Hi, we've been asked to bid on patrol robots for the server halls of a regional government. It's a tender, so whatever we promise gets measured. Their own technicians do the upkeep, so battery and electronics have to come out with the robot standing on the floor. Plan on 200 a year. They want a battery robot on wheels that drives the aisles by itself, photographs the cabinets, measures heat, noise and air, and has a touchscreen and a camera head that pans, tilts and rises by 740 mm.

The aisles are 1,200 mm wide. It has to turn round in them and park on one 600 x 600 floor tile, and with the head down it stays under 1,350 mm. Ramps are 1:12, and hot aisles reach 40 °C. From the middle of the aisle it must picture a cabinet from 100 to 1,900 mm up. It patrols at 0.8 m/s with the head down, runs eight hours on a charge and weighs 70 kg at most. The head rises fully within 15 s, turns 150° each way, tilts 25° up and down, and leaves 0.3 kg for heavier sensors. Their dock exists: two sprung fingers one above the other, 22 mm apart, centred 176 mm above the floor, 29.4 V and 8 A. The robot also carries an aerosol extinguisher for 3 m³, which gets hot when it fires.

People will be around it. It must take an 80 N shove backwards on the head at any height, and 200 N from somebody leaning on the screen. A finger caught by the sinking head may feel 140 N at most (ISO/TS 15066). If it stops on a fault, the head stays up and one person can roll the robot away. We're a machine builder with two people on final assembly, and our moulder's press takes nothing over 250 mm.

# The design

**What the hall asks of it**

My weight tally comes to about 80 kg (787 N), an estimate until one is weighed. Three cases size most of the robot:
- The shove: 80 N at the raised head, 1,864 mm up, makes 149 N m.
- The ramp: 787 x sin 4.76° = 65 N, plus about 16 N of rolling.
- The lift: mast, carriage and head weigh about 98 N.

**Turning and standing**

1. *Two hub motors on an axle near the middle, and four castors.* The bumper then sweeps a radius of 336 mm, a 672 mm circle. With the axle 180 mm further back, the front corners would sweep 486 mm, which leaves only 114 mm a side in the aisle. The ramp needs 81 N x 0.085 m / 2 = 3.4 N m a wheel; the motors are rated for 5.

2. *Sprung drive wheels.* Two drive wheels and four castors don't all touch an uneven floor, so each motor hangs in a milled aluminium carrier. It slides ±10 mm on two ground 12 mm posts, in ball bushes 57 mm long. Two springs of 1.4 N/mm, compressed 31 mm, and the wheel's own weight press it down with about 127 N. The brakes give 2 x 4 / 0.085 = 94 N, enough for the ramp.

3. *Weight low, castors far back.* The rear castors are twin-wheel ones with only 12 mm of trail, as far back in the corners of the lower plate as the cover lets them. Swung forward, they still stand 216 mm behind the centre of mass. A shove first leans the robot by 10 / 224, until the drive wheels have dropped their 10 mm. Its centre of mass, about 520 mm up, then lies 23 mm further back: 787 x (216 - 23) / 1,864 = 81 N. With these castors 20 mm further forward it would be 72 N. Two steel bars of 3.25 kg lie outside the drive wheels. Without them the robot would tip at 74 N. They help break the 70 kg limit, and I put standing up first.

**Getting the head up 740 mm**

4. *One rigid mast.* Between deck and tower top there are 1,006 mm, and an 828 mm mast fits. A two-stage mast would be shorter, but it needs a second set of rails and adds their play at the cameras. The mast is a 200 x 100 aluminium extrusion with 2.5 mm walls. The shove bends it with less than 2 MPa, so its contents set its size.

5. *A ball screw, not a belt lift.* A belt on a 14.3 mm pulley radius asks 98 x 0.0143 = 1.4 N m, so the 0.32 N m motor would need a reducer, and a broken belt would drop the mast. A 16 x 10 screw turns 0.32 N m into 171 N at 85%. A 1 N m brake sits on the screw itself, which needs 0.16 N m to hold, so the small belt from the motor can break safely.

6. *Two 15 mm rails on an extruded spine.* The carriages are 120 mm apart. At full height the upper pair takes 80 x 862 / 120 = 575 N, against 11.4 kN for a carriage. The spine grows more than the steel screw in a hot aisle, about 0.2 mm over 20 °C, so the screw's top bearing floats 2 mm each way.

7. *The head parks in the mast's own opening.* It is 198 x 98 mm, just smaller than the mast. The rim carries a switch edge, and pressing it raises the mast by 40 mm. Near the rim the lift creeps at 20 mm/s and the motor doesn't pull down.

**Looking round**

8. *Pan and tilt by steppers through 4:1 belts.* At half its holding torque the pan gives 0.5 N m; swinging a 1 kg head needs a few hundredths. The tilt gives 0.24 N m. Head and spare 0.3 kg ask about 0.19, which the tilt's 0.32 N m brake also holds. A slip ring under the hollow pan shaft keeps the head's leads from twisting.

9. *Three cabinet cameras at different heights.* All look left; the other row is taken on the way back. With the picture's long side upright, at 63°, the two in the tower see 56 to 570 mm and 465 to 989 mm. The third rides on the mast, clears the tower's rim from about 950 mm and reaches 1,989.

**Skins, heat and power**

10. *Shells without big moulds.* The press rules out moulding a tower over 900 mm tall. Its shells are 5 mm ABS sheet, laser cut and bent hot. Base cover, top cap and screen housing are vacuum formed. Only the two head shells are injection moulded.

11. *The extinguisher touches no plastic.* It hangs on a steel plate on the rear uprights, in a window of the shell.

12. *Supply.* The pack holds 25.9 V x 22 Ah = 570 Wh and plugs itself in as it is lifted into its bay. The stop button brakes wheels and lift at once; relays cut their power 1.5 s later.

13. *Cables.* They rise through two deck grommets and reach the mast through a drag chain. Board and switch in the mast sit at a hand hole.

**Making it, 200 a year**
- Chassis plates, trays, shelves, stays: laser-cut steel in three stock gauges, bent where needed.
- Lift foot, lift head, carriage, yoke, cheeks: milled 6061. The yoke's two bearing seats are reamed in one pass.
- Spine, mast, uprights: sawn extrusions. The spine's rail seats and both ends are milled together, so that foot and head stand square.
- Posts, spacers, shafts: turned. Mast guide and charge block: milled acetal.
- Bought: hub motors, castors, rails, screw, brakes, motors, belts, bearings, slip ring, battery, drivers, computer, cameras, sensors, screen.

**Order of assembly**
1. Lower plate with spacers, castors and bars; then wheels, posts and springs.
2. Electrics trays, plugged up while the deck is open; upper plate with lidar; base cover.
3. Tower floor and uprights. The lift, built on the bench, is lowered in, and the mast's top follows.
4. Shelves, top frame, front shell, top cap, screen, head.
5. Rear shell, extinguisher, side panels; from below the battery, and last the RFID reader.

For service the reader comes off first. Battery and trays then drop to the floor and slide out under the skirt.

**Check against the brief**
- One tile: met, 515 x 554 mm. At 70 kg the rear castors must stand at least 24 mm further back, and the base grows with them; at most 22 mm are then left. Head down: met, 1,216 mm.
- Turning in the aisle: met, 672 mm circle.
- 70 kg: **missed**, about 80. Once the castors stand further out, the bars must go, which saves 6.5 kg. The tower's steel floor and shelves in aluminium save about 3 more, but bend three times as far, to be checked under the 200 N on the screen. Pack, front castors and a longer base add about 0.4 + 0.5 + 0.5 = 1.4 kg, so the last 2 kg have to be worked out.
- 0.8 m/s: met on the level, 1 m/s with the head down. It is held to 0.5 on a ramp, and to 0.3 with the mast high.
- Ramp 1:12: met in torque, 3.4 of 5 N m. The castors trail 150 mm ahead of the axle and 248 mm behind it, so at the ramp's foot the drive wheels drop 150 x 248 / 398 / 12 = 7.8 mm, and they have 10. They then press with 2 x (127 - 2.8 x 7.8) = 210 N, so 81 N of pull asks a friction of 0.39, to be tested on the ramp's surface. With the longer base, and twin-wheel front castors as far out in the corners as the rear ones stand here, it would be about 224 x 272 / 496 / 12 = 10.2 mm. That is more than they have, so their travel must grow or the front castors stand further in, to be checked with the castors' final places.
- Rise: met, 740 mm in about 11 s, creep included. Pan ±170° and tilt ±30°: met. Spare 0.3 kg: met.
- Cabinet from 100 to 1,900 mm: met from mid-aisle; the upper overlap is only about 40 mm. It is gone once the robot runs 40 / (2 x tan 31.5°) = 33 mm nearer to the cabinets, so how well it keeps its line is to be tested.
- Eight hours: **not met in a busy shift**, and to be tested. 90% of the pack gives 8.0 h at a mean of 64 W, but 7.3 h if every hour is a busy one at 70 W. The pack must have 25 Ah: 0.9 x 25.9 x 25 / 70 = 8.3 h, for about 0.4 kg more.
- 80 N backwards: not shown. The sum gives 81 N with the lean, hardly any to spare on an estimated weight, so the rear castors must stand further back even at 80 kg. To be tested with the castors swung forward and chocked. On a free floor it should roll away first only with open brakes, since closed ones hold 94 N; to be tested. At 70 kg it would be missed: that asks 80 x 1,864 / 687 = 217 mm and about 23 for the lean, so the rear castors must then stand 217 + 23 - 216 = 24 mm further back at the very least, on a longer base that has to be worked out. Other directions are weaker: forward 787 x 158 / 1,864 = 67 N, about 52 with the lean; sideways about 60 at worst. The front castors must be twin-wheel ones in the corners too, but their smaller wheels take sills less well, which needs a trial first.
- 200 N on the screen: met in the stays, even with all of it on one side. 200 N on the upper screw of one stay gives 200 x 78 x 44 / 122 = 5,600 N mm on 58.5 mm³, about 96 MPa in S235. In 3.04 mm sheet it would be 240 MPa, close to the yield point, so the stays are 4.76 mm thick. That case and the glass are to be tested.
- Finger: to be tested. 98 N of weight and 32 N of impact make 130 N.
- Fault: met while there is power. The brakes hold the mast, and a button frees the wheels. It needs the pack's last 10% or the charging cord. With a dead pack the robot can't leave the cord, so a portable supply for the charge socket, or a hand release on the hub brakes, must be added.
- Dock: met for the contacts, 22 mm apart at 176 mm. They lie 12 mm behind the rear bumper's face, so the fingers' reach is to be tested. The 10 A fuse passes the 8 A. Seven cells fill at 29.4 V, but the blocking diode takes a little of it, so the charge reached must be measured.
- Upkeep on the floor: met. Pack, plug and tray are 58 + 12 + 3 = 73 mm high, the tallest electronics tray 47, and the skirt ends 92 mm up. The tower's units come out behind the side panels.
- 40 °C: met for the lift's growth; the electronics are to be tested.
- Extinguisher: a 3 m³ unit is fitted; its discharge is to be tested, and so is the heat at the ABS shell, 3 mm from its plate.
- Press: met, the head shells are 198 mm wide.
- Driving by itself, heat, noise and air: lidar, thermal camera and an air and noise sensor are fitted; a trial in the hall must show what they achieve.
- 200 a year with two people: not shown, the hours of final assembly have to be worked out.

The model that follows has the 4.76 mm stays, but not yet the longer base, the twin-wheel front castors, the lighter parts, the 25 Ah pack or a way to free the wheels with a dead pack. These castors, weight, pack and wheel release hold up its release; whether 25 Ah fits the same bay has to be worked out.

design.py (build123d, millimetres) builds the pieces and their assembly, and ends with product, the parts list, where each made piece names the folder of its shop programs. Its other words: bodies: what moves as one, the first standing still; joins: how the copies of a body hold; joints: a tree, each at 0 in the pose drawn; stops: copies that meet at the end of a range; couples: gears, screws, belts and cables; rolls: how it runs on the floor; springs: their two ends; cables: drawn only; order: each copy with the way it comes from, and how far; show: about six seconds of the product at work; along: threaded on before the wire is fixed; yearly: how many are made in a year; spec: the ratings, loads, sizes and flows of such a product; drives: what moves each axis; tools: tool points with their payload; unit: two parts of one bought reducer or screw. Part 1 of 5:

FILE: design.py
"""Data centre inspection robot: two hub wheels, a 740 mm camera lift and a pan and tilt head."""

import math
from collections import defaultdict
from contextlib import contextmanager
from functools import cache

from build123d import *


UP, DOWN, FRONT, BACK, RIGHT, LEFT = (0, 0, 1), (0, 0, -1), (0, -1, 0), (0, 1, 0), (1, 0, 0), (-1, 0, 0)
LOW = (Align.CENTER, Align.CENTER, Align.MIN)
HIGH = (Align.CENTER, Align.CENTER, Align.MAX)
SIDES = (-1, 1)
PITCH = {2.5: 0.45, 3: 0.5, 4: 0.7, 5: 0.8, 6: 1, 8: 1.25, 12: 1.75}  # ISO metric coarse
CLEAR = {2.5: 2.9, 3: 3.4, 4: 4.5, 5: 5.5, 6: 6.6, 8: 9, 12: 13}
CAP_HEAD = {2.5: 4.5, 3: 5.5, 4: 7, 5: 8.5, 6: 10, 8: 13}
KEY = {2.5: 2, 3: 2.5, 4: 3, 5: 4, 6: 5, 8: 6}
SUNK_HEAD = 2.24  # ISO 10642, times the thread
LEAD_IN = 0.5
CLINCH = {3: (4.2, 6.3, 1.5), 6: (8.7, 11, 4)}  # self-clinching nuts: hole, body and height
PLATE, SHEET, THIN, LIGHT = 4.76, 3.04, 2.28, 1.52  # stock gauges
WALL = 5  # ABS shells
# Each belt's motor slides in slots: outward to tension it, and so far inward that the slack belt passes over the flanges of its pulley
BELT_SET, LIFT_SLACK, PAN_SLACK, TILT_SLACK = 1, 5.5, 4, 3.5
BOND_PLAY = 0.02  # of a shaft or bush that is bonded in its seat
DOWEL_D, DOWEL_L = 4, 12  # ISO 2338, in reamed holes
DOWEL_SLOT, DOWEL_DEEP = (5.5, DOWEL_D + 0.02), DOWEL_L / 2 + 1  # length and width of a dowel's slot, and the depth of a blind slot or hole
KEY_L, KEY_CHAMFER, KEYWAYS = 10, 0.2, {3: (1.8, 1.4), 4: (2.5, 1.8)}  # DIN 6885 A: by the key's width, the depths in shaft and hub
LARGE_WASHER = (4.3, 12, 1)  # ISO 7093, M4


def mirrored(*points):
    """The points and their twins on the other side."""
    return [(side * p[0], *p[1:]) for p in points for side in SIDES]


def corners(x, y):
    return mirrored((x, -y), (x, y))


def level(points, z):
    return [(x, y, z) for x, y in points]


# Chassis
LOWER_Z, DECK_GAP = 100, 90
LOWER_TOP = LOWER_Z + PLATE
UPPER_Z = LOWER_TOP + DECK_GAP
DECK = UPPER_Z + SHEET
CORNER_X, CORNER_Y = 170.5, 181  # centres of the base's round corners
LOWER_R, UPPER_R = 72.5, 55
CASTOR_X, CASTOR_Y = 172, 180
CASTOR_D, CASTOR_W, CASTOR_TRAIL, CASTOR_PLATE = 75, 25, 30, 2.5
CASTOR_HOLES = corners(25.75, 30.75)
# The rear castors carry the push on the raised head: they stand in the plate's corners, with twin wheels and a trail so short that swivelling takes little from their reach.
REAR_CASTOR_X, REAR_CASTOR_Y = 185, 236
TWIN_D, TWIN_W, TWIN_X, TWIN_TRAIL, TWIN_H, TWIN_STEM, TWIN_STEM_L = 50, 25, 22, 12, 73, 12, 50
RISER_D, RISER_L = 31.75, LOWER_Z - TWIN_H  # slim enough to pass inside the cover's skirt
FRONT_CASTORS, REAR_CASTORS = mirrored((CASTOR_X, -CASTOR_Y)), mirrored((REAR_CASTOR_X, REAR_CASTOR_Y))
REAR_SPACER_Y = 205
CORNER_SPACERS = FRONT_CASTORS + mirrored((CASTOR_X, REAR_SPACER_Y))
SIDE_SPACERS = corners(212, 118)
# A steel bar outside each drive wheel is the counterweight of the raised mast.
WEIGHT, WEIGHTS, WEIGHT_SCREWS, WEIGHT_THREAD_L = (38.1, 214, 50.8), mirrored((223, 0)), [(0, -70), (0, 70)], 13
SPACER_D, TOWER_POST_D = 15.875, 19.05
TOWER_POSTS = [(0, -118), *mirrored((150, 30), (150, 160))]
LOWER_GROMMETS, LOWER_GROMMET_D = [(-120, -85), *mirrored((120, 85))], 20
UPPER_GROMMETS, UPPER_GROMMET_D = mirrored((106, -5)), 30
# Windows that save weight and let air through: from x, to x, from y, to y
SHELF_WINDOW, FRAME_WINDOW = (30, 106, -112, -56), (128, 150, -5, 155)
UPPER_WINDOWS = ((168, 208, -95, 95), (75, 150, -205, -85), (10, 125, 75, 215))
READER_SIZE, READER_Y = (200, 110, 47), -130
READER_EAR, READER_CLEAR, READER_SCREWS = 3.5, 1, mirrored((106, -138), (106, -172))

# Drive wheels and their suspension
WHEEL_D, WHEEL_W, WHEEL_X = 170, 46, 178
AXLE_Z, AXLE_D, AXLE_FLAT, AXLE_END = WHEEL_D / 2, 15, 6, 112
TRAVEL, STOP_T, STOP_D = 10, 4, 21
POST_X, POST_Y, POST_D, POST_THREAD_L = 133, 45, 12, 16
POST_PLAY = 0.01  # h6, for a ball bush
GUIDE_POSTS = corners(POST_X, POST_Y)
CARRIER_W, CARRIER_L, CARRIER_H, STEM_L, CLAMP_Y, CLAMP_T = 32, 124, 32, 44, 14.5, 10
CARRIER_Z = LOWER_TOP + STOP_T + TRAVEL
SPRING_Z = CARRIER_Z + CARRIER_H
# Long ball bushes 12 x 21 x 57 roll under the 12 N m with which load and drive cock a carrier.
BUSH_D, BUSH_L, BUSH_GROOVES, BUSH_PASS = 21, 57, 46, 14
BUSH_Z = UPPER_Z - STOP_T - TRAVEL - BUSH_L
# 1.4 N/mm and 44 N as fitted: each wheel presses on the floor with 127 N, and the castors keep 530 N, which holds them down up to a pitching moment of 86 N m
SPRING_D, SPRING_WIRE, SPRING_COILS, SPRING_FREE = 27.5, 2, 7, 75
SPRING_L = UPPER_Z - SPRING_Z

# Battery and electrics of the base hang on three trays. With the RFID reader off, each drops to the floor and slides out under the skirt of the standing robot.
TRAY_Z = LOWER_Z - SHEET
BATTERY, BATTERY_Y, BATTERY_PLAY, BATTERY_BAY_L = (164, 144, 58), 17, 0.8, 180
# The pack has no lead: as it is lifted into its bay, its plug enters a socket under the upper plate.
PACK_PLUG, PACK_PLUG_Y, PACK_SOCKET_CLEAR, PACK_SOCKET_SCREWS, PACK_SOCKET_EAR = (40, 12, 12), 52, 4, mirrored((28, 0)), 3
STRAP_X, STRAP_W, STRAP_FOOT, PAD_T, PAD_SQUEEZED = 60, 25, 82.5, 5, 3.4
STRAP_SCREWS, BATTERY_TRAY_SCREWS = corners(STRAP_X, STRAP_FOOT), corners(90.5, 78)
TRAY_Y, TRAY_BAY, TRAY_LAP, TRAY_SCREWS = 180, (273, 114), 14, corners(120, 64)
BOARD_T, STANDOFF = 1.6, 8
POWER_BOARD, POWER_BOARD_AT, POWER_BOARD_HOLES = (138, 110), (65, 0), corners(64, 50)
POWER_PLUGS = {"battery": (-44, -42), "wheels": (28, 44), "lift": (52, 34), "converter": (-10, -44), "stop": (-30, 49), "contacts": (46, -46), "socket": (60, -21),
               "button": (-61, -30), "pack switch": (-61, -39), "charge sense": (14, -47),
               "brake button": (-57, -4), "brake output": (-57, 15), "right brake": (-57, 27), "left brake": (-57, 35)}
HEAD_BOARD, HEAD_BOARD_HOLES = (100, 70), corners(45, 30)
HEAD_PLUGS = {"supply": (-42, -8), "link": (-42, 10), "pan motor": (42, -16), "tilt motor": (42, 13), "pan sensor": (-2, 28), "tilt sensor": (-2, -28)}
FLANGE_T, FLANGE_L, SOCKET_PITCH, SOCKET_H = 2, 10, 13, 4  # cased units
# Cased units: length between the flanges, width, height and number of sockets
CASES = {
    "Wheel driver": (90, 125, 31, 7), "Lift driver": (90, 80, 30, 8), "Controller": (90, 80, 24, 8), "Converter": (90, 70, 28, 4),
    "Safety relay": (90, 35, 40, 10), "Computer": (90, 100, 44, 7), "Router": (90, 100, 28, 7), "Interface unit": (90, 90, 24, 14), "Mast switch": (90, 70, 20, 8),
}
FRONT_CASES, REAR_CASES = {"Controller": -95, "Converter": -18.5, "Lift driver": 58, "Safety relay": 117.5}, {"Wheel driver": -71.5}  # across their trays

# Base cover
SKIRT_Z, SKIRT_R, DRAFT = 92, 80, 1.5
SHOULDER_Z, NECK_Z, NECK_R = 210, 270, 22
SLOT_Z, SLOT_RAMP, SLOT_NOSE = 218, 15, 110
COVER_EDGE = 7
BUMPER_H, BUMPER_T, BUMPER_GROOVE, STRIP_Z, STRIP_H, STRIP_T = 28, 7, 1.5, 135, 15, 3
REAR_BUMPER_T = 25  # along the rear the switch edge stands 12 past the charge contacts, which only the dock's sprung fingers reach
SONAR_Z, SONAR_X, SONAR_PITCH, SONAR_D = 187, 137, 22, 17
COVER_SCREW_X, COVER_WELL_D, COVER_WELL_DEEP = 166, 14, 2  # each screw lies in a round well, level with the sonars
TAB_W, TAB_Z = 11, 176
LEAD_HOLES = ((RIGHT, -140, 112), (LEFT, 140, STRIP_Z + STRIP_H / 2))  # for the leads of bumper and light strip
LIDAR_Y, LIDAR_Z, LIDAR_W, LIDAR_BODY, LIDAR_H, LIDAR_HOOD = -195, 182, 60, 36, 86, 48
SCAN_Z = LIDAR_Z + 62.5
LIDAR_SCREWS, LIDAR_HANGERS = corners(22, 22), corners(54, 18)
CHARGE_Z, CHARGE_BLOCK, CONTACT, CONTACT_Z, CONTACT_SCREW, CONTACT_SUNK = 176, (150, 44, 6), (120, 10, 12), 11, 25, 3
CONTACT_END, CONTACT_THREAD_L = 6, 6.5  # a contact's height at its ends, and its threads' length
SLEEVE_D, SLEEVE_HOLE, LUG_T, LUG_L = 6, 6.2, 0.8, 17  # lug, sleeve and contact are clamped metal on metal

# Tower
TOWER_Z, TOWER_FRONT, TOWER_BACK, TOWER_HALF, TOWER_R = 272, -195, 200, 192.5, 35
LEAN = 1.08  # of each side
SEAM_Y, SEAM = 150, 1
FLOOR_Z = 274
FLOOR_TOP = FLOOR_Z + SHEET
FLOOR_VENTS_AT, FLOOR_VENTS, FLOOR_VENT_L = mirrored((82, -104)), 6, 80  # they open on the lidar's slot, so no finger may pass
WELL = [(-122, 158), (-122, -44), (-34, -44), (-34, -92), (34, -92), (34, -44), (122, -44), (122, 158)]  # the lift's way through neck and floor
PROFILE, GROOVE, GROOVE_LIP, GROOVE_W, GROOVE_DEEP = 20, 6, 1.8, 11, 6.3  # 20 x 20 slotted profile
FRONT_UPRIGHT, FRONT_UPRIGHT_TOP = (135, -160), 1015
REAR_UPRIGHT = (120, TOWER_BACK - WALL - PROFILE / 2)
# The front shell's screws are in reach of a hand: four behind the side panels, and two in its feet behind the rear shell.
BLOCK_LEVELS, REAR_SCREW_LEVELS = (895, 960), (330, 580, 900, 1150)
CLAMP_STRIP_W, SHELL_FOOT, SHELL_FEET = 18, 20, mirrored((175, 100))
PILL_W, PILL_Z0, PILL_Z1, PILL_GAP, PILL_LAP = 132, 464, 929, 0.4, 10
DOME_Z, DOME_D, DEPTH_Z, DEPTH_WINDOW, TOF_Z = 850, 80, 729, (88, 16), 510
TOF_POCKET, TOF_SKIN, TOF_EYE_X, TOF_AIM = (52, 24), 1, 11, 30
CAMERA_RISE, CAMERA_SCREW = 40, 20  # above a shelf's underside
SHELVES = [z - CAMERA_RISE for z in (TOF_Z, DEPTH_Z, DOME_Z)]
SHELF_W, SHELF_FLANGE, SHELF_SCREWS, SHELF_DROP, BAY_X, BAY_Y = 290, 70, (20, 55), 16, 68, -84
SHELF_FRONT = FRONT_UPRIGHT[1] + PROFILE / 2
BAYS, ROUTER_Z = {"Computer": -1, "Interface unit": 1}, 960  # on the top shelf and on the spine, where the side panels open on them
PANEL_Y, PANEL_Z0, PANEL_KNEE, PANEL_Z1, PANEL_R, PANEL_GAP = -120, 758, 1010, 1124, 32, 5
PANEL_SCREWS = [(-105, 800), (-105, 1000), (136, 780), (136, 1100)]
PANEL_BRIGHT_SCREW = (-105, 915)
VENT_LEVELS, VENT_H, VENT_W, VENT_PITCH, VENTS = (500, 580), 44, 5, 12, 16
SPEAKER, SPEAKER_Y = (70, 70, 28), 48  # it sounds through the upper vents
AIR_SENSOR, AIR_SENSOR_Y = (110, 70, 30), 36  # it breathes the room's air through the lower vents of the other side
# The extinguisher gets hot when it fires. It hangs on a steel plate that lies on the rear uprights, in a window of the shell, and touches no plastic.
EXTINGUISHER, EXTINGUISHER_Z, EXTINGUISHER_SCREWS, NOZZLE_D, NOZZLE_L = (100, 130, 32), 700, corners(38, 52), 20, 20
FIRE_PLATE, FIRE_PLATE_R, FIRE_PLATE_GAP, FIRE_PLATE_SCREWS = (258, 164), 8, 3, corners(REAR_UPRIGHT[0], 60)
SIDE_CAMERA_Y, SIDE_CAMERA_RISE, SIDE_CAMERA_L, SIDE_CAMERA_CLEAR, SIDE_WINDOW_D = -65, 36, 61, 1, 32
SIDE_CAMERA_FEET, SIDE_BRACKET, SIDE_BRACKET_SCREWS = (FLOOR_TOP, SHELVES[1] + THIN), (28, 56, 54), [(17, -21), (17, 21)]
FAN_X, FAN_Z, FAN, FAN_T, FAN_HOLES = 55, 1010, 80, 25, corners(35.75, 35.75)
PANEL_HOLE = 22.3  # for 22 mm panel devices
STOP_AT, STOP_PLATE_D, STOP_HOLE = (0, 1120), 60, 40
REAR_DEVICES = {"Power button": (-70, 1120), "USB socket": (70, 1120), "Charge socket": (60, 360), "Brake button": (-70, 1160), "Arming switch": (70, 1160)}

# Screen: u across, v up the slope, w out of its face
SCREEN_AT, SCREEN_LEAN = (0, -204, 1017), 36.2
SCREEN = Plane(SCREEN_AT, RIGHT, (0, -math.cos(math.radians(SCREEN_LEAN)), math.sin(math.radians(SCREEN_LEAN))))
BEZEL_W, BEZEL_L, BEZEL_DEEP, BEZEL_WALL = 338, 245, 24, 3
BEZEL_BACK_W, BEZEL_CHIN, BEZEL_BROW = 355, 18, 5
GLASS, PICTURE, GLASS_V, FACE_CAMERA_V = (308, 182), (294, 166), 128, 232
STAY_HOLES, STAY_Z, STAY_END, STAY_SCREW_Y = (90, 190), 1002, -18, -28

# Lift. Heights of its moving pieces are given lowered; it stands RAISED up.
STROKE, RAISED, SCREW_LEAD = 740, 136, 10
MAST_Y, MAST_W, MAST_D, MAST_R, MAST_WALL = 100, 200, 100, 14, 2.5
MAST_BOSSES, MAST_BOSS_D = corners(72, 44), 12
MAST_Z, MAST_L, MAST_CAP_T = 232, 828, 8
CARRIAGE_W, CARRIAGE_T, CARRIAGE_H, CARRIAGE_Z = 164, 12, 192, 229
CARRIAGE_Y = MAST_Y - MAST_D / 2 - CARRIAGE_T
RAIL_X, RAIL_L, RAIL_PITCH, RAIL_HOLES, RAIL_H, RAIL_SINK = 48, 950, 60, 16, 15, 5.3  # size 15 profile rail
BLOCK_H, BLOCK_HOLES, RAIL_BLOCKS = 28, corners(13, 13), mirrored((RAIL_X, 33), (RAIL_X, 153))
MAST_SCREWS, CARRIAGE_WINDOW = (14, 182), (-20, 20, 75, 165)  # up the carriage
# Each rail lies against a lip of the spine, and two blocks against pins; dowels set foot, head, nut housing and mast.
RAIL_W, RAIL_LIP, RAIL_LIP_W, BLOCK_W = 15, 3, 3, 34
BLOCK_PINS = [(x - (BLOCK_W + DOWEL_D) / 2, z) for x, z in RAIL_BLOCKS if x < 0]
SPINE_PINS, HOUSING_PINS, MAST_PINS = mirrored((RAIL_X, -9)), mirrored((20, 20)), [(MAST_BOSSES[0][0], 26), (MAST_BOSSES[1][0], 170)]
SPINE_BACK, SPINE_D, SPINE_WEB, SPINE_RIB, SPINE_L = CARRIAGE_Y - BLOCK_H, 38, 5, 16, 954
SPINE_FRONT, SPINE_HALF = SPINE_BACK - SPINE_D, RAIL_X + SPINE_RIB / 2
SPINE_ENDS, SPINE_SHELF_X = mirrored((RAIL_X, -19), (RAIL_X, 1)), 25
FOOT_T, FOOT_HALF, FOOT_FRONT, NOSE_HALF, NOSE_T = 20, 87, -35, 28, 6
FOOT_SCREWS, BUFFERS, BUFFER_H = mirrored((78, -27), (78, 22)), mirrored((26, 42)), 10
SPINE_Z = DECK + FOOT_T
RAIL_LEVELS = [SPINE_Z + SPINE_L / 2 + RAIL_PITCH * (k - (RAIL_HOLES - 1) / 2) for k in range(RAIL_HOLES)]
LIFT_HEAD_Z, LIFT_HEAD_T, LIFT_HEAD_SCREWS = SPINE_Z + SPINE_L, 12, mirrored((28, -18), (RAIL_X, 22))
SCREW_Y, SCREW_D, JOURNAL_D, JOURNAL_L, DRIVE_END_D, DRIVE_END_L = 6, 16, 12, 32, 10, 19
# Without power the mast is wound up by hand: a hex key goes through a plugged hole in the top cap into the screw's end, and slips the brake with 1.2 N m.
WINDING_KEY, WINDING_HOLE = 4, 8
DRIVE_WINDOW, GUARD_H, GUARD_FLANGE, GUARD_SCREWS = 46, 34.5, 37, mirrored((32, -44), (32, -12))  # the upper plate's window for the lift's belt, and the guard under it
THRUST_BEARING, TAIL_BEARING, PAN_BEARING, TILT_BEARING, HUB_BEARING = (12, 28, 8), (10, 26, 8), (20, 32, 7), (8, 16, 5), (15, 32, 9)
# The thrust pair alone holds the screw endwise. The top bearing and the brake's rotor slide so far each way, and the top frame's hole clears the screw's tip and its circlip.
TAIL_FLOAT, TAIL_HOLE = 2, 20
BEARING_COVER_D, BEARING_COVER_T, BEARING_COVER_SCREWS, SCREW_SPACER = 50, 4, corners(14, 14), 5
NUT_D, NUT_FLANGE, NUT_SCREWS, NUT_Z = 28, 10, corners(13.435, 13.435), 246  # 16 x 10 ball nut, 38 bolt circle
HOUSING_W, HOUSING_H, HOUSING_FRONT, HOUSING_SCREWS = 56, 40, 20, mirrored((20, 10), (20, 30))
SERVO_W, SERVO_L, SERVO_PILOT, SERVO_SCREWS = 40, 95, 30, corners(16.25, 16.25)  # 40 mm servo flange
SERVO_SHAFT, SERVO_SHAFT_L, PULLEY_KEY = 8, 30, 3
SERVO_KEY_AT, SCREW_KEY_AT = 15.5, 6.5  # from the motor's flange, and from the screw's end
# The brake sits on the screw itself, under the lift's head: it holds the mast (0.16 N m) whatever becomes of belt and pulleys.
BRAKE_D, BRAKE_L, BRAKE_PCD, BRAKE_HUB, BRAKE_KEY, BRAKE_LEAD_Z = 56, 32, 48, 18, 4, 1120
BRAKE_SCREWS = [(BRAKE_PCD / 2 * math.cos(math.radians(a)), BRAKE_PCD / 2 * math.sin(math.radians(a))) for a in (90, 210, 330)]
BLOCK_BODY, LIMIT_OVER, LIMIT_Y = 39.4, 1, -12  # the limits switch so far past the stroke's ends, at a block's steel body
LIMIT_LEVELS = (CARRIAGE_Z + RAIL_BLOCKS[0][1] - BLOCK_BODY / 2 - LIMIT_OVER, 310, CARRIAGE_Z + RAIL_BLOCKS[-1][1] + BLOCK_BODY / 2 + STROKE + LIMIT_OVER)
TOP_FRAME_Z = LIFT_HEAD_Z + LIFT_HEAD_T
GUIDE_Z, GUIDE_T, GUIDE_RIM, GUIDE_PLAY = TOP_FRAME_Z + SHEET, 12, 18, 1
GUIDE_SCREWS = [(x, MAST_Y + y) for x, y in corners(111, 35)]
TOWER_TOP, CAP_H, CAP_EDGE = GUIDE_Z + GUIDE_T + WALL, 12, 10
MICS, MIC_PITCH, MIC_Y, MIC_LEAD = 6, 22, -10, (95, 4)
WELL_PLAY, WELL_EDGE, WELL_EDGE_SUNK, WELL_EDGE_LEAD = 2, (4.5, 4), 1, (88, 10)  # a switch edge lies in a rebate of the rim that the head sinks past
CHAIN_X, CHAIN_W, CHAIN_H, CHAIN_WALL, CHAIN_TAB = -REAR_UPRIGHT[0], 26, 20, 3, (7, 19)
CHAIN_END_Z, CHAIN_ANCHOR_Z, CHAIN_LINK, CHAIN_LENGTH = 375, 745, 20, 560
CHAIN_PLATE_X, CHAIN_PLATE_SCREWS = -76, (364, 390)
MAST_ENTRY, MAST_HOLE = (88, 425), 25  # cable hole in the mast's side; the camera's window is as large
HAND_HOLE = (-58, 26, 20, 200)  # in the mast's back, at the plugs of board and switch; it never rises out of the tower
BAR_X, BAR_L, BAR_W, BAR_NECK, BAR_SCREWS = 32, 822, 94, 60, [(52, -18), (52, 18)]
BAR_CAMERA, BAR_BOARD, BAR_SWITCH = 120, 655, 765  # below the mast's cap
MAST_TOP = MAST_Z + RAISED + MAST_L

# Head
HEAD_W, HEAD_D, HEAD_BELOW, HEAD_SHOULDER, HEAD_CROWN, HEAD_EDGE, HEAD_WALL = 198, 98, 34, 61, 92, 12, 3
HEAD_DRAFT, BOSS_D, BOSS_PILOT, SCREW_WELL = 1, 6.2, 2.3, 6.4
NECK_CLEAR, SHUT_OFF = 4, 4  # beside the neck at the seam, and the lean of the slot's edges, along which the mould shuts steel on steel
TILT_Z, EYE_X, EYE_D = 1260, 68.5, 28
PAN_RANGE, TILT_RANGE = 170, 30
PAN_HOUSING_D, PAN_HOUSING_L, PAN_HOUSING_SUNK, PAN_SCREWS = 50, 38, 2, corners(14.5, 14.5)
EYE_BACK, EYE_SOCKET = -6, (10, 4, 5)  # each head camera has a keyed socket in its back
PAN_PLATE_Z = MAST_TOP + PAN_HOUSING_SUNK - PAN_HOUSING_L
PAN_SPACER, PAN_BORE, PAN_TAIL, NECK_D, NECK_SPIGOT, NECK_SCREWS = 9, 13, 28, 32, 18, corners(8.8, 8.8)
# A slip ring under the pan shaft passes all of the head's leads, so that none is twisted. Its flange lies so far below the mast's cap.
SLIP_D, SLIP_L, SLIP_FLANGE, SLIP_ROTOR, SLIP_PCD, SLIP_BELOW = 22, 40, (44, 2.4), (7.8, 10), 35, 69
DRIVE_SLEEVE = (7.5, 13.5, 7)  # squeezed between the rotor and the shaft's bore, it turns the rotor without side load
SLIP_SCREWS = [(SLIP_PCD / 2 * math.cos(math.radians(a)), SLIP_PCD / 2 * math.sin(math.radians(a))) for a in (60, 180, 300)]
SLIP_BRACKET_W, SLIP_BRACKET_LEG, SLIP_BRACKET_SCREWS = 50, 28, [(-18, -SLIP_BELOW - 20), (18, -SLIP_BELOW - 20)]
YOKE_HALF, YOKE_D, YOKE_BELOW, YOKE_BASE, YOKE_CHEEK = 30, 34, 22, 9, 8
TILT_FLANGE = (18, 1)  # of an F688 bearing
PIN_X = YOKE_HALF + TILT_FLANGE[1]
PIN_COLLAR, CHEEK_X, CHEEK_T, CHEEK_FRONT, CHEEK_BACK, CHEEK_EAR = 4, 51, 8, 30, 14, 18
EYE_SCREWS, HEAD_BOSSES = [(-18, -6), (-18, 6)], mirrored((80, 42), (84, -19))
PIN_FLAT, PAN_FLAT, PAN_FLAT_L = TILT_BEARING[0] / 2 - 0.5, PAN_BEARING[0] / 2 - 1, 20  # flats on the shafts
PAN_FLAG_R, PAN_STOP_R, PAN_STOP = 25.5, 28, PAN_RANGE + 2  # the flag's lug meets a pin just past the range
PAN_BEAM_R, PAN_SENSOR_SCREWS, PAN_SENSOR_EAR = 23.5, mirrored((7, 35)), 2
TILT_SENSOR_AT, TILT_SENSOR_AIM = (-6, -16.5), 30
NEMA17, NEMA11 = (42.3, 34, 31, 3, 24), (28, 70, 23, 2.5, 20)  # flange, length, hole pitch, thread, shaft
NEMA_PILOT, NEMA_SHAFT, NEMA_FLAT, NEMA_FLAT_L = 22, 5, 2, 15
# Belt profiles: pitch, width, pitch line above the pulley, back, tooth depth, tooth width
HTD3, GT2 = (3, 9, 0.38, 0.8, 1.15, 1.7), (2, 6, 0.25, 0.38, 0.7, 1.0)
# Belt stages: profile, teeth of the motor's pulley, of the driven one and of the belt
LIFT_STAGE, PAN_STAGE, TILT_STAGE = (HTD3, 30, 30, 75), (GT2, 20, 80, 110), (GT2, 16, 64, 79)
# Pulleys: profile, teeth, bore, hub diameter, hub length, set screw
PULLEYS = {
    "Lift motor pulley": (HTD3, 30, SERVO_SHAFT, 22, 7.5, 4), "Lift screw pulley": (HTD3, 30, DRIVE_END_D, 22, 7.5, 4),
    "Pan motor pulley": (GT2, 20, NEMA_SHAFT, 16, 7, 3), "Pan pulley": (GT2, 80, 20, 32, 7, 4),
    "Tilt motor pulley": (GT2, 16, NEMA_SHAFT, 13, 6, 3), "Tilt pulley": (GT2, 64, 8, 20, 7, 4),
}
# How each sits: its stage, whether it is the driven one, whether its hub is on the stage's upper side, the angle of its set screw, and the radius of the key or flat under that
KEY_PROUD = PULLEY_KEY - KEYWAYS[PULLEY_KEY][0]
PULLEY_SEATS = {
    "Lift motor pulley": (LIFT_STAGE, False, True, 180, SERVO_SHAFT / 2 + KEY_PROUD), "Lift screw pulley": (LIFT_STAGE, True, False, -90, DRIVE_END_D / 2 + KEY_PROUD),
    "Pan motor pulley": (PAN_STAGE, False, True, 180, NEMA_FLAT), "Pan pulley": (PAN_STAGE, True, True, -90, PAN_FLAT),
    "Tilt motor pulley": (TILT_STAGE, False, False, 90, NEMA_FLAT), "Tilt pulley": (TILT_STAGE, True, True, 90, PIN_FLAT),
}


def stage_sizes(stage):
    """Pitch radii, centre distance and the slant of the runs."""
    (pitch, *_), small, large, teeth = stage
    r1, r2 = small * pitch / math.tau, large * pitch / math.tau
    apart = teeth * pitch / 4
    for _ in range(30):
        slant = math.asin((r1 - r2) / apart)
        apart = (teeth * pitch - math.pi * (r1 + r2) - 2 * slant * (r1 - r2)) / (2 * math.cos(slant))
    return r1, r2, apart, slant


SERVO_Y = SCREW_Y - stage_sizes(LIFT_STAGE)[2]
PAN_MOTOR_X = -stage_sizes(PAN_STAGE)[2]
TILT_MOTOR_Z = stage_sizes(TILT_STAGE)[2]


# Features that many pieces share


def at(point, way=UP, x=None):
    """A place whose z runs along way."""
    if x is None:
        x = BACK if abs(Vector(way).X) > 0.9 else RIGHT
    return Location(Plane(tuple(Vector(point)), x, way))


def holes(d, points, way, depth):
    add([Solid.make_cylinder(d / 2, depth, Plane(p, z_dir=way)) for p in points], mode=Mode.SUBTRACT)


def cones(d0, d1, points, way, depth):
    add([Solid.make_cone(d0 / 2, d1 / 2, depth, Plane(p, z_dir=way)) for p in points], mode=Mode.SUBTRACT)


def tapped(d, points, way, depth):
    """Blind threads; the tap drill goes three pitches deeper."""
    core = round(d - PITCH[d], 1)
    holes(d, points, way, depth)
    holes(core, points, way, depth + 3 * PITCH[d])
    cones(core, 0, [Vector(p) + Vector(way) * (depth + 3 * PITCH[d]) for p in points], way, 0.3 * core)


def reamed(points, way, depth):
    """Blind holes for dowels; the drill goes 0.5 deeper than the reamer."""
    drill = DOWEL_D - 0.1
    holes(DOWEL_D, points, way, depth)
    holes(drill, points, way, depth + 0.5)
    cones(drill, 0, [Vector(p) + Vector(way) * (depth + 0.5) for p in points], way, 0.3 * drill)


def dowel_slot(pair, z=0):
    """The second dowel of a pair lies in a slot that points at the first: it sets the angle, whatever their distance."""
    (x0, y0), (x1, y1) = pair
    with BuildSketch(mode=Mode.PRIVATE) as slot:
        with Locations((x1, y1)):
            SlotOverall(*DOWEL_SLOT, rotation=math.degrees(math.atan2(y1 - y0, x1 - x0)))
    return Plane.XY.offset(z) * slot.face()


def keyseat(width, d, z):
    """In a shaft along z, on its +x side."""
    with BuildSketch(mode=Mode.PRIVATE) as pocket:
        with Locations((0, z)):
            SlotOverall(KEY_L, width, rotation=90)
    extrude(Plane.YZ.offset(d / 2 - KEYWAYS[width][0]) * pocket.sketch, width, mode=Mode.SUBTRACT)


def keyway(width, bore, z0, z1):
    block(0, bore / 2 + KEYWAYS[width][1], -width / 2, width / 2, z0, z1, Mode.SUBTRACT)


def countersunk(d, points, way, depth):
    holes(CLEAR[d], points, way, depth)
    cones(SUNK_HEAD * d, CLEAR[d], points, way, (SUNK_HEAD * d - CLEAR[d]) / 2)


def counterbored(d, points, way, sunk, depth):
    holes(CLEAR[d], points, way, depth)
    holes(CAP_HEAD[d] + 1, points, way, sunk)


def seat(d, points, way, depth):
    """A bore with a lead-in."""
    holes(d, points, way, depth)
    cones(d + 2 * LEAD_IN, d, points, way, LEAD_IN)


def block(x0, x1, y0, y1, z0, z1, mode=Mode.ADD):
    add(Solid.make_box(x1 - x0, y1 - y0, z1 - z0, Plane((x0, y0, z0))), mode=mode)


def rod(d, point, way, length):
    add(Solid.make_cylinder(d / 2, length, Plane(point, z_dir=way)))


def outline(points, radius=0, plane=Plane.XY):
    """A closed outline; a point's third number is the radius of that corner."""
    with BuildSketch(mode=Mode.PRIVATE) as sketch:
        Polygon(*[p[:2] for p in points], align=None)
        for p in points:
            if r := (p[2] if len(p) > 2 else radius):
                fillet(sketch.vertices().sort_by_distance((*p[:2], 0))[0], r)
    face = sketch.sketch.face()
    return plane * (face if face.normal_at().Z > 0 else -face)


def rounded(x0, x1, y0, y1, radius, plane=Plane.XY):
    return outline([(x0, y0), (x1, y0), (x1, y1), (x0, y1)], radius, plane)


def belt_slots(width, points, plane, slack, turn=0):
    """turn: the way to the driven pulley."""
    with BuildSketch(mode=Mode.PRIVATE) as sketch:
        with Locations(*[Pos(p) * Rot(0, 0, turn) * Pos((slack - BELT_SET) / 2, 0) for p in points]):
            SlotOverall(width + slack + BELT_SET, width)
    return [plane * face for face in sketch.faces()]


def bent(points, t, plane):
    """Section of a bent sheet: the points run along one face, the metal lies to their left, and the inside radius is t."""
    spots = [Vector(*p) for p in points]
    ways = [(b - a).normalized() for a, b in zip(spots, spots[1:])]
    near, far = [], []
    for p, a, b in zip(spots, ways[:1] + ways, ways + ways[-1:]):
        turn = a.cross(b).Z
        q = p + Vector(-a.Y - b.Y, a.X + b.X) * (t / (1 + a.dot(b)))
        near.append((p.X, p.Y, 0 if abs(turn) < 1e-6 else 2 * t if turn > 0 else t))
        far.append((q.X, q.Y, 0 if abs(turn) < 1e-6 else t if turn > 0 else 2 * t))
    return outline(near + far[::-1], plane=plane)


def spun(points):
    """Half a section, as (radius, z), turned about z."""
    revolve(outline(points, plane=Plane.XZ), Axis.Z)


def ring(bore, d, length, edge=0):
    with BuildPart() as part:
        Cylinder(d / 2, length, align=LOW)
        if edge:
            chamfer(part.edges().filter_by(GeomType.CIRCLE), edge)
        holes(bore, [(0, 0, 0)], UP, length)
    return part.part


# Chassis


def case_screws(name):
    return [(0, side * (CASES[name][0] + FLANGE_L) / 2) for side in SIDES]


def around(centres, offsets):
    return [(x + u, y + v) for x, y in centres for u, v in offsets]


def windows(box, depth):
    """A window on each side."""
    for side in SIDES:
        extrude(rounded(side * box[0], side * box[1], *box[2:], 10), depth, mode=Mode.SUBTRACT)


def make_lower_plate():
    """Its three bays are shut by the trays; the nose of the middle one lets a key reach the lift's motor."""
    inner, outer, half, stem = WHEEL_X - WHEEL_W / 2 - 4, WHEEL_X + WHEEL_W / 2 + 5, WHEEL_D / 2 + 6, STEM_L / 2 + 3
    wheel_way = [(AXLE_END - 4, -stem), (inner, -stem), (inner, -half), (outer, -half), (outer, half), (inner, half), (inner, stem), (AXLE_END - 4, stem)]
    wide, front, back = BATTERY[0] / 2 + BATTERY_PLAY, BATTERY_Y - BATTERY_BAY_L / 2, BATTERY_Y + BATTERY_BAY_L / 2
    bay = [(SERVO_W / 2 + 4, SERVO_Y - 24), (SERVO_W / 2 + 4, front), (wide, front), (wide, back)]
    with BuildPart() as plate:
        with BuildSketch():
            RectangleRounded(2 * (CORNER_X + LOWER_R), 2 * (CORNER_Y + LOWER_R), LOWER_R)
            with Locations((0, -TRAY_Y), (0, TRAY_Y)):
                RectangleRounded(*TRAY_BAY, 4, mode=Mode.SUBTRACT)
        extrude(amount=PLATE)
        for side in SIDES:
            extrude(outline([(side * x, y) for x, y in wheel_way], 4), PLATE, mode=Mode.SUBTRACT)
        extrude(outline(bay + [(-x, y) for x, y in bay[::-1]], 4), PLATE, mode=Mode.SUBTRACT)
        holes(4, level(around([(0, -TRAY_Y), (0, TRAY_Y)], TRAY_SCREWS) + around([(0, BATTERY_Y)], BATTERY_TRAY_SCREWS), 0), UP, PLATE)
        holes(CLEAR[5], level(SIDE_SPACERS, 0), UP, PLATE)
        holes(CLEAR[6], level(GUIDE_POSTS + around(FRONT_CASTORS, CASTOR_HOLES) + around(WEIGHTS, WEIGHT_SCREWS), 0), UP, PLATE)
        holes(CLEAR[TWIN_STEM], level(REAR_CASTORS, 0), UP, PLATE)
        holes(LOWER_GROMMET_D, level(LOWER_GROMMETS, 0), UP, PLATE)
        countersunk(5, level(CORNER_SPACERS, 0), UP, PLATE)
    return plate.part


def tray(cases):
    with BuildPart(mode=Mode.PRIVATE) as plate:
        with BuildSketch():
            RectangleRounded(TRAY_BAY[0] + 2, TRAY_BAY[1] + 2 * TRAY_LAP, 5)
        extrude(amount=SHEET)
        holes(CLEAR[4], level(TRAY_SCREWS, 0), UP, SHEET)
        holes(3, level([p for name, x in cases.items() for p in around([(x, 0)], case_screws(name))], 0), UP, SHEET)
    return plate.part


def make_front_tray():
    """The RFID reader is screwed on from below, and comes off first."""
    with BuildPart() as plate:
        add(tray(FRONT_CASES))
        holes(4, level(around([(0, TRAY_Y)], READER_SCREWS), 0), UP, SHEET)
    return plate.part


def make_rear_tray():
    with BuildPart() as plate:
        add(tray(REAR_CASES))
        holes(3, level(around([POWER_BOARD_AT], POWER_BOARD_HOLES), 0), UP, SHEET)
    return plate.part


def skirt(z, inset=0):
    """How far the cover's wall stands from the corner centres at height z."""
    return SKIRT_R - (z - SKIRT_Z) * math.tan(math.radians(DRAFT)) - inset / math.cos(math.radians(DRAFT))


def on_skirt(way, along, z):
    """A place on the cover's outside: z out of the wall, y up it."""
    out, across = Vector(way), Vector(UP).cross(Vector(way))
    reach = (CORNER_X if way[0] else CORNER_Y) + skirt(z)
    return at(out * reach + across * along + Vector(0, 0, z), tuple(out + Vector(0, 0, math.tan(math.radians(DRAFT)))), tuple(across))


def out_of(place):
    return tuple(Plane(place).z_dir)


def spot(place, x=0, y=0, z=0):
    return tuple((place * Pos(x, y, z)).position)


COVER_SCREWS = [on_skirt(way, side * COVER_SCREW_X, SONAR_Z) for way in (FRONT, BACK) for side in SIDES]
SONARS = [on_skirt(way, side * SONAR_X, SONAR_Z) for way in (FRONT, RIGHT, BACK, LEFT) for side in SIDES]
CHARGER = on_skirt(BACK, 0, CHARGE_Z)


def make_upper_plate():
    """Its four tabs take the cover's screws."""
    half_x, half_y = CORNER_X + UPPER_R, CORNER_Y + UPPER_R
    tab = [(CORNER_Y, SHEET), (CORNER_Y + skirt(DECK, WALL), SHEET), (CORNER_Y + skirt(TAB_Z, WALL), TAB_Z - UPPER_Z)]
    with BuildPart() as plate:
        with BuildSketch():
            RectangleRounded(2 * half_x, 2 * half_y, UPPER_R)
            with Locations((0, -half_y)):
                RectangleRounded(LIDAR_W + 4, 2 * (half_y + LIDAR_Y + LIDAR_W / 2 + 2), 2, mode=Mode.SUBTRACT)
            with Locations((0, (SCREW_Y + SERVO_Y) / 2)):
                RectangleRounded(DRIVE_WINDOW, SCREW_Y - SERVO_Y + DRIVE_WINDOW, 6, mode=Mode.SUBTRACT)
        extrude(amount=SHEET)
        for window in UPPER_WINDOWS:
            windows(window, SHEET)
        for x, end in corners(COVER_SCREW_X, 1):
            extrude(bent([(end * y, z) for y, z in tab][::-end], SHEET, Plane.YZ.offset(x)), TAB_W / 2, both=True)
        for place in COVER_SCREWS:
            holes(3, [Vector(spot(place, z=-WALL - SHEET - 1)) - Vector(0, 0, UPPER_Z)], out_of(place), SHEET + 2)
        holes(3, level(around([(0, LIDAR_Y)], LIDAR_HANGERS) + around([(0, PACK_PLUG_Y)], PACK_SOCKET_SCREWS) + GUARD_SCREWS, 0), UP, SHEET)
        holes(CLEAR[5], level(SIDE_SPACERS + CORNER_SPACERS, 0), UP, SHEET)
        holes(CLEAR[6], level(GUIDE_POSTS, 0), UP, SHEET)
        holes(CLEAR[8], level(TOWER_POSTS, 0), UP, SHEET)
        holes(CLINCH[6][0], level(FOOT_SCREWS, 0), UP, SHEET)
        holes(UPPER_GROMMET_D, level(UPPER_GROMMETS, 0), UP, SHEET)
    return plate.part


def pillar(d, length, thread, depth):
    with BuildPart() as part:
        Cylinder(d / 2, length, align=LOW)
        chamfer(part.edges().filter_by(GeomType.CIRCLE), LEAD_IN)
        tapped(thread, [(0, 0, 0)], UP, depth)
        tapped(thread, [(0, 0, length)], DOWN, depth)
    return part.part


def make_spacer():
    return pillar(SPACER_D, DECK_GAP, 5, 14)


def make_castor_riser():
    """The rear castor's stem passes through it, and clamps it under the lower plate."""
    return ring(CLEAR[TWIN_STEM], RISER_D, RISER_L, LEAD_IN)


def make_counterweight():
    with BuildPart() as bar:
        Box(*WEIGHT, align=LOW)
        tapped(6, level(WEIGHT_SCREWS, 0), UP, WEIGHT_THREAD_L)
    return bar.part


def make_tower_post():
    return pillar(TOWER_POST_D, FLOOR_Z - DECK, 8, 16)


def make_guide_post():
    """Its screws are drawn tight with the carrier on it, which sets the pair parallel."""
    return pillar(POST_D - POST_PLAY, DECK_GAP, 6, POST_THREAD_L)


def make_wheel_carrier():
    """The origin lies on the axle. Its jaw stops 1 short of the axle's flat, so that the cap squeezes."""
    low, high, jaw, r = CARRIER_Z - AXLE_Z, SPRING_Z - AXLE_Z, 1 - AXLE_FLAT, AXLE_D / 2
    half = [(STEM_L / 2, jaw, 1), (STEM_L / 2, low, 5), (CARRIER_L / 2, low, 2), (CARRIER_L / 2, high, 2)]
    with BuildPart() as carrier:
        extrude(outline(half + [(-y, z, e) for y, z, e in half[::-1]], plane=Plane.YZ), CARRIER_W / 2, both=True)
        holes(AXLE_D, [(-CARRIER_W / 2, 0, 0)], RIGHT, CARRIER_W)
        block(-CARRIER_W / 2, CARRIER_W / 2, -r, r, jaw, 0, Mode.SUBTRACT)
        seat(BUSH_D, [(0, side * POST_Y, high) for side in SIDES], DOWN, SPRING_Z - BUSH_Z)
        holes(BUSH_PASS, [(0, side * POST_Y, high) for side in SIDES], DOWN, CARRIER_H)
        tapped(6, [(0, side * CLAMP_Y, jaw) for side in SIDES], UP, 16)
    return carrier.part


def make_axle_cap():
    with BuildPart() as cap:
        extrude(rounded(-CARRIER_W / 2, CARRIER_W / 2, -STEM_L / 2, STEM_L / 2, 3), CLAMP_T)
        holes(CLEAR[6], [(0, side * CLAMP_Y, 0) for side in SIDES], UP, CLAMP_T)
    return cap.part


def make_wheel_spring():
    return ring(SPRING_D - 2 * SPRING_WIRE, SPRING_D, SPRING_L)


def make_stop_ring():
    return ring(POST_D + 0.4, STOP_D, STOP_T)

def make_battery_tray():
    """Its waist passes the cables of the wheels."""
    (x, y), end, waist = BATTERY_TRAY_SCREWS[-1], BATTERY_BAY_L / 2, BATTERY[0] / 2 + 3
    half = [(x + 7, -end), (x + 7, 12 - y), (waist, 12 - y), (waist, y - 12), (x + 7, y - 12), (x + 7, end)]
    with BuildPart() as plate:
        extrude(outline(half + [(-u, v) for u, v in half[::-1]], 4), SHEET)
        holes(CLEAR[4], level(BATTERY_TRAY_SCREWS, 0), UP, SHEET)
        holes(3, level(STRAP_SCREWS, 0), UP, SHEET)
    return plate.part


def make_battery_strap():
    side, top, end = BATTERY[1] / 2 + BATTERY_PLAY, BATTERY[2] + PAD_SQUEEZED, STRAP_FOOT + 6
    with BuildPart() as strap:
        extrude(bent([(-end, 0), (-side, 0), (-side, top), (side, top), (side, 0), (end, 0)], THIN, Plane.YZ), STRAP_W / 2, both=True)
        holes(4, [(0, s * STRAP_FOOT, 0) for s in SIDES], UP, THIN)
    return strap.part


def make_battery_pad():
    with BuildPart() as pad:
        extrude(rounded(-10, 10, 8 - BATTERY[1] / 2, BATTERY[1] / 2 - 8, 2), PAD_T)
    return pad.part


def make_lidar_bracket():
    """It hangs under the upper plate, and comes out through the front bay; the origin lies under the lidar."""
    side, rise, end = LIDAR_W / 2 + 9, UPPER_Z - LIDAR_Z, LIDAR_HANGERS[-1][0] + 8
    with BuildPart() as bracket:
        extrude(bent([(end, rise), (side, rise), (side, 0), (-side, 0), (-side, rise), (-end, rise)], THIN, Plane.XZ), LIDAR_W / 2, both=True)
        holes(CLEAR[3], level(LIDAR_SCREWS, 0) + level(LIDAR_HANGERS, rise), DOWN, THIN)
    return bracket.part


def make_belt_guard():
    """A hat with a flap at each end shuts the lift's belt and pulleys off from leads and fingers. It hangs from z = 0, and comes out through the battery's bay."""
    side, floor, front, back = DRIVE_WINDOW / 2, LIGHT - GUARD_H, SERVO_Y - DRIVE_WINDOW / 2, SCREW_Y + DRIVE_WINDOW / 2
    hat = [(GUARD_FLANGE, 0), (side, 0), (side, floor), (-side, floor), (-side, 0), (-GUARD_FLANGE, 0)]
    with BuildPart() as guard:
        extrude(bent(hat, LIGHT, Plane.XZ.offset(2 * LIGHT - back)), back - front - 4 * LIGHT)
        extrude(bent([(back, -1), (back, floor), (front, floor), (front, -1)], LIGHT, Plane.YZ), side - 2 * LIGHT, both=True)
        holes(CLEAR[3], level(GUARD_SCREWS, 0), DOWN, LIGHT)
    return guard.part


def bare_board(size, mounts):
    with BuildPart() as board:
        Box(*size, BOARD_T, align=LOW)
        holes(3.2, level(mounts, 0), UP, BOARD_T)
    return board.part


def make_power_board():
    return bare_board(POWER_BOARD, POWER_BOARD_HOLES)


# Base cover


def round_the_base(points):
    """Carries a section, given as (distance from the corner centres, z), all round the base."""
    with BuildPart(mode=Mode.PRIVATE) as part:
        for way in (FRONT, RIGHT, BACK, LEFT):
            out, across = Vector(way), Vector(UP).cross(Vector(way))
            reach, half = (CORNER_X, CORNER_Y) if way[0] else (CORNER_Y, CORNER_X)
            corner = out * reach + across * half
            section = outline(points, plane=Plane(corner, out, -across))
            extrude(section, 2 * half)
            revolve(section, Axis(corner, UP), 90)
    return part.part


def creases(shape, above):
    """The sharp edges above a height."""
    def sharp(edge):
        a, b = [f.normal_at(edge @ 0.5) for f in shape.faces() if any(edge.is_same(e) for e in f.edges())][:2]
        return a.dot(b) < 0.99
    return [e for e in shape.edges() if (e @ 0.5).Z > above and sharp(e)]


@cache
def cover_body(inset, bottom=SKIRT_Z):
    """Skirt, shoulders and neck. The lidar looks out over 270 degrees in front of the neck's wedge."""
    slope = math.atan2(skirt(SHOULDER_Z) - NECK_R, NECK_Z - SHOULDER_Z)
    knee = SHOULDER_Z - inset * math.tan((slope - math.radians(DRAFT)) / 2) * math.cos(math.radians(DRAFT)) - inset * math.sin(math.radians(DRAFT))
    top = NECK_Z - inset
    section = [(0, bottom), (skirt(bottom, inset), bottom), (skirt(knee, inset), knee, 10 - inset), (NECK_R - inset * math.tan((math.pi / 2 - slope) / 2), top, 12 - inset), (0, top)]
    floor, ramp = SLOT_Z - inset, math.radians(SLOT_RAMP)
    ahead = (SCAN_Z - floor) * math.tan(ramp) - inset / math.cos(ramp)
    apex = LIDAR_Y - ahead * math.sqrt(2)
    with BuildPart(mode=Mode.PRIVATE) as slot:
        block(-700, 700, -500, 600, bottom - 1, floor)
        extrude(outline([(0, apex, SLOT_NOSE + ahead), (600, apex + 600), (-600, apex + 600)], plane=Plane.XY.offset(floor)), 70, taper=SLOT_RAMP)
        fillet([e for e in slot.edges() if abs((e @ 0.5).Z - floor) < 1e-6 and abs((e @ 0.5).X) < 600 and -400 < (e @ 0.5).Y < apex + 590], 8 + inset)
    with BuildPart(mode=Mode.PRIVATE) as body:
        add(round_the_base(section))
        block(-CORNER_X, CORNER_X, -CORNER_Y, CORNER_Y, bottom, top)
        add(slot.part, mode=Mode.INTERSECT)
        fillet(creases(body.part, SHOULDER_Z - 20), COVER_EDGE - inset)
    return body.part


def cover_windows():
    return [outline(WELL, 8), rounded(-LIDAR_W / 2 - 1.5, LIDAR_W / 2 + 1.5, LIDAR_Y - LIDAR_W / 2 - 1.5, LIDAR_Y + LIDAR_W / 2 + 1.5, 8)]


def cover_holes():
    """Each hole through the skirt: diameter and place."""
    return ([(SONAR_D + 0.5, p * Pos(side * SONAR_PITCH / 2, 0, 0)) for p in SONARS for side in SIDES] + [(4, p) for p in COVER_SCREWS]
            + [(SLEEVE_HOLE, CHARGER * Pos(x, y, 0)) for x, y in corners(CONTACT_SCREW, CONTACT_Z)] + [(5.5, on_skirt(*hole)) for hole in LEAD_HOLES])


def make_base_cover():
    with BuildPart() as cover:
        add(cover_body(0))
        add(cover_body(WALL, SKIRT_Z - 1), mode=Mode.SUBTRACT)
        for window in cover_windows():
            extrude(Pos(0, 0, SHOULDER_Z) * window, NECK_Z - SHOULDER_Z + 1, mode=Mode.SUBTRACT)
        holes(TOWER_POST_D + 5, level(TOWER_POSTS, NECK_Z + 1), DOWN, WALL + 2)
        add([Solid.make_cylinder(d / 2, WALL + 2, Plane(p).offset(-WALL - 1)) for d, p in cover_holes()], mode=Mode.SUBTRACT)
        for place in COVER_SCREWS:
            holes(COVER_WELL_D, [spot(place, z=-COVER_WELL_DEEP)], out_of(place), WALL)
    return cover.part


def contact_seats():
    half, wide = (CONTACT[0] + CONTACT[1]) / 2, CONTACT[1] / 2 + 0.1
    return [rounded(-half, half, y - wide, y + wide, 4.5, Plane.XY.offset(CHARGE_BLOCK[2])) for y in (-CONTACT_Z, CONTACT_Z)]


def make_charge_block():
    length, width, height = CHARGE_BLOCK
    with BuildPart() as insulator:
        extrude(rounded(-length / 2, length / 2, -width / 2, width / 2, 10), height)
        for pocket in contact_seats():
            extrude(pocket, -CONTACT_SUNK, mode=Mode.SUBTRACT)
        holes(SLEEVE_HOLE, level(corners(CONTACT_SCREW, CONTACT_Z), 0), UP, height)
    return insulator.part


def make_charge_contact():
    """Crowned, so that it meets the dock's springs at an angle too."""
    length, width, height = CONTACT
    with BuildPart() as contact:
        with BuildSketch(Plane.XZ):
            with BuildLine():
                Polyline((-length / 2, CONTACT_END), (-length / 2, 0), (length / 2, 0), (length / 2, CONTACT_END))
                ThreePointArc((length / 2, CONTACT_END), (0, height), (-length / 2, CONTACT_END))
            make_face()
        extrude(amount=width / 2, both=True)
        tapped(4, mirrored((CONTACT_SCREW, 0, 0)), UP, CONTACT_THREAD_L)
    return contact.part


# Tower frame


def tower_half(z):
    return TOWER_HALF - (z - TOWER_Z) * math.tan(math.radians(LEAN))


def side_camera_back(foot):
    """The x of a camera that stands on this level. Its lens stays clear of the panel's seat, which passes it as the front shell slides on."""
    return round(tower_half(foot + SIDE_CAMERA_RISE) - 2 * WALL - SIDE_CAMERA_CLEAR - SIDE_CAMERA_L, 1)


def side_camera_screws(foot):
    return around([(side_camera_back(foot), SIDE_CAMERA_Y)], SIDE_BRACKET_SCREWS)


def make_camera_bracket():
    """The origin lies under the camera's back, which is screwed to the upright leg."""
    foot, wide, high = SIDE_BRACKET
    with BuildPart() as bracket:
        extrude(bent([(foot, THIN), (0, THIN), (0, high)], THIN, Plane.XZ), wide / 2, both=True)
        holes(CLEAR[3], level(SIDE_BRACKET_SCREWS, 0), UP, THIN)
        holes(14, [(0, 0, SIDE_CAMERA_RISE)], LEFT, THIN)
        holes(CLEAR[3], [(0, y, SIDE_CAMERA_RISE + z) for y, z in BAR_CAMERA_SCREWS], LEFT, THIN)
    return bracket.part


def make_tower_floor():
    inset = WALL + 1.5
    with BuildPart() as floor:
        extrude(rounded(inset - TOWER_HALF, TOWER_HALF - inset, TOWER_FRONT + inset, TOWER_BACK - inset, TOWER_R - inset), SHEET)
        extrude(outline(WELL, 8), SHEET, mode=Mode.SUBTRACT)
        with BuildSketch():
            with Locations(*FLOOR_VENTS_AT), GridLocations(VENT_PITCH, 0, FLOOR_VENTS, 1):
                SlotOverall(FLOOR_VENT_L, VENT_W, rotation=90)
        extrude(amount=SHEET, mode=Mode.SUBTRACT)
        holes(CLEAR[8], level(TOWER_POSTS, 0), UP, SHEET)
        holes(CLEAR[5], level(mirrored(FRONT_UPRIGHT, REAR_UPRIGHT), 0), UP, SHEET)
        holes(4, level(SHELL_FEET, 0), UP, SHEET)
        holes(3, level(side_camera_screws(SIDE_CAMERA_FEET[0]), 0), UP, SHEET)
    return floor.part


def upright_section():
    face, floor = PROFILE / 2, PROFILE / 2 - GROOVE_DEEP
    half = [(face + 1, GROOVE / 2), (face - GROOVE_LIP, GROOVE / 2), (face - GROOVE_LIP, GROOVE_W / 2), (GROOVE_W / 2 + 1.1, GROOVE_W / 2), (floor, floor - 1.1)]
    with BuildSketch(mode=Mode.PRIVATE) as section:
        RectangleRounded(PROFILE, PROFILE, 1.5)
        with PolarLocations(0, 4):
            Polygon(*half, *[(x, -y) for x, y in half[::-1]], align=None, mode=Mode.SUBTRACT)
        Circle(2.1, mode=Mode.SUBTRACT)
    return section.sketch


def make_front_upright():
    with BuildPart() as upright:
        extrude(upright_section(), FRONT_UPRIGHT_TOP - FLOOR_TOP)
        holes(5, [(0, 0, 0)], UP, 15)
        holes(CLEAR[4], [(0, -PROFILE / 2, z - FLOOR_TOP) for z in BLOCK_LEVELS], BACK, PROFILE)
    return upright.part


def make_rear_upright():
    length = TOP_FRAME_Z - FLOOR_TOP
    with BuildPart() as upright:
        extrude(upright_section(), length)
        holes(5, [(0, 0, 0), (0, 0, length - 15)], UP, 15)
    return upright.part


SHELF_NUTS = around(mirrored((BAY_X, BAY_Y)), [(y, 0) for _, y in case_screws("Computer")])


def make_shelf():
    """Its front flange carries a camera, and its rear one ties the uprights to the lift's spine."""
    section = [(SHELF_FRONT, SHELF_FLANGE), (SHELF_FRONT, 0), (SPINE_FRONT - THIN, 0), (SPINE_FRONT - THIN, -SHELF_DROP - 9)]
    with BuildPart() as shelf:
        extrude(bent(section, THIN, Plane.YZ), SHELF_W / 2, both=True)
        windows(SHELF_WINDOW, THIN)
        holes(CLEAR[4], mirrored(*[(FRONT_UPRIGHT[0], SHELF_FRONT, z) for z in SHELF_SCREWS]), BACK, THIN)
        holes(CLEAR[3], mirrored((CAMERA_SCREW, SHELF_FRONT, CAMERA_RISE)), BACK, THIN)
        holes(16, [(0, SHELF_FRONT, CAMERA_RISE)], BACK, THIN)
        holes(CLEAR[4], mirrored((SPINE_SHELF_X, SPINE_FRONT, -SHELF_DROP)), FRONT, THIN)
        holes(CLINCH[3][0], level(SHELF_NUTS + side_camera_screws(SIDE_CAMERA_FEET[1]), 0), UP, THIN)
    return shelf.part


def on_slope(y=None, z=None, depth=BEZEL_DEEP):
    """The point (y, z) behind the screen's face that has this y or this z."""
    _, y0, z0 = SCREEN.offset(-depth).origin
    run = math.tan(math.radians(SCREEN_LEAN))
    return (y, z0 + (y - y0) / run) if z is None else (y0 + (z - z0) * run, z)


def make_screen_stay():
    section = [(STAY_END, TOP_FRAME_Z), on_slope(z=TOP_FRAME_Z), on_slope(y=SHELF_FRONT), (SHELF_FRONT, STAY_Z - 12)]
    with BuildPart() as stay:
        extrude(bent(section, PLATE, Plane.YZ), PROFILE / 2, both=True)
        holes(CLEAR[4], [(0, SHELF_FRONT, STAY_Z)], BACK, PLATE)
        holes(CLEAR[4], [SCREEN.from_local_coords((0, v, -BEZEL_DEEP)) for v in STAY_HOLES], -SCREEN.z_dir, PLATE)
        holes(3, [(0, STAY_SCREW_Y, TOP_FRAME_Z)], DOWN, PLATE)
    return stay.part


def mast_outline(play, y=MAST_Y, z=0):
    return rounded(-MAST_W / 2 - play, MAST_W / 2 + play, y - MAST_D / 2 - play, y + MAST_D / 2 + play, MAST_R + play, Plane.XY.offset(z))


def make_top_frame():
    half, back = tower_half(TOP_FRAME_Z) - 2 * WALL, TOWER_BACK - WALL - 1
    with BuildPart() as frame:
        extrude(outline([(-half, -42, 5), (half, -42, 5), (half, back, 28), (-half, back, 28)]), SHEET)
        extrude(mast_outline(3), SHEET, mode=Mode.SUBTRACT)
        windows(FRAME_WINDOW, SHEET)
        holes(CLEAR[5], level(LIFT_HEAD_SCREWS + mirrored(REAR_UPRIGHT), 0), UP, SHEET)
        holes(4, mirrored((FRONT_UPRIGHT[0], STAY_SCREW_Y, 0)), UP, SHEET)
        holes(3, level(GUIDE_SCREWS, 0), UP, SHEET)
        holes(UPPER_GROMMET_D, level([MIC_LEAD], 0), UP, SHEET)
        holes(TAIL_HOLE, [(0, SCREW_Y, 0)], UP, SHEET)
    return frame.part


def make_mast_guide():
    """Its holes are wide, so that it is centred on the mast before its screws are drawn tight."""
    with BuildPart() as guide:
        extrude(rounded(-MAST_W / 2 - GUIDE_RIM, MAST_W / 2 + GUIDE_RIM, -MAST_D / 2 - GUIDE_RIM, MAST_D / 2 + GUIDE_RIM, MAST_R), GUIDE_T)
        extrude(mast_outline(GUIDE_PLAY, 0), GUIDE_T, mode=Mode.SUBTRACT)
        chamfer([e for f in guide.faces().filter_by(Axis.Z) for e in f.inner_wires()[0].edges()], 2)
        holes(CLEAR[4], [(x, y - MAST_Y, 0) for x, y in GUIDE_SCREWS], UP, GUIDE_T)
    return guide.part


# Tower shells

SHELL_TOP = TOWER_TOP - CAP_H - 0.5
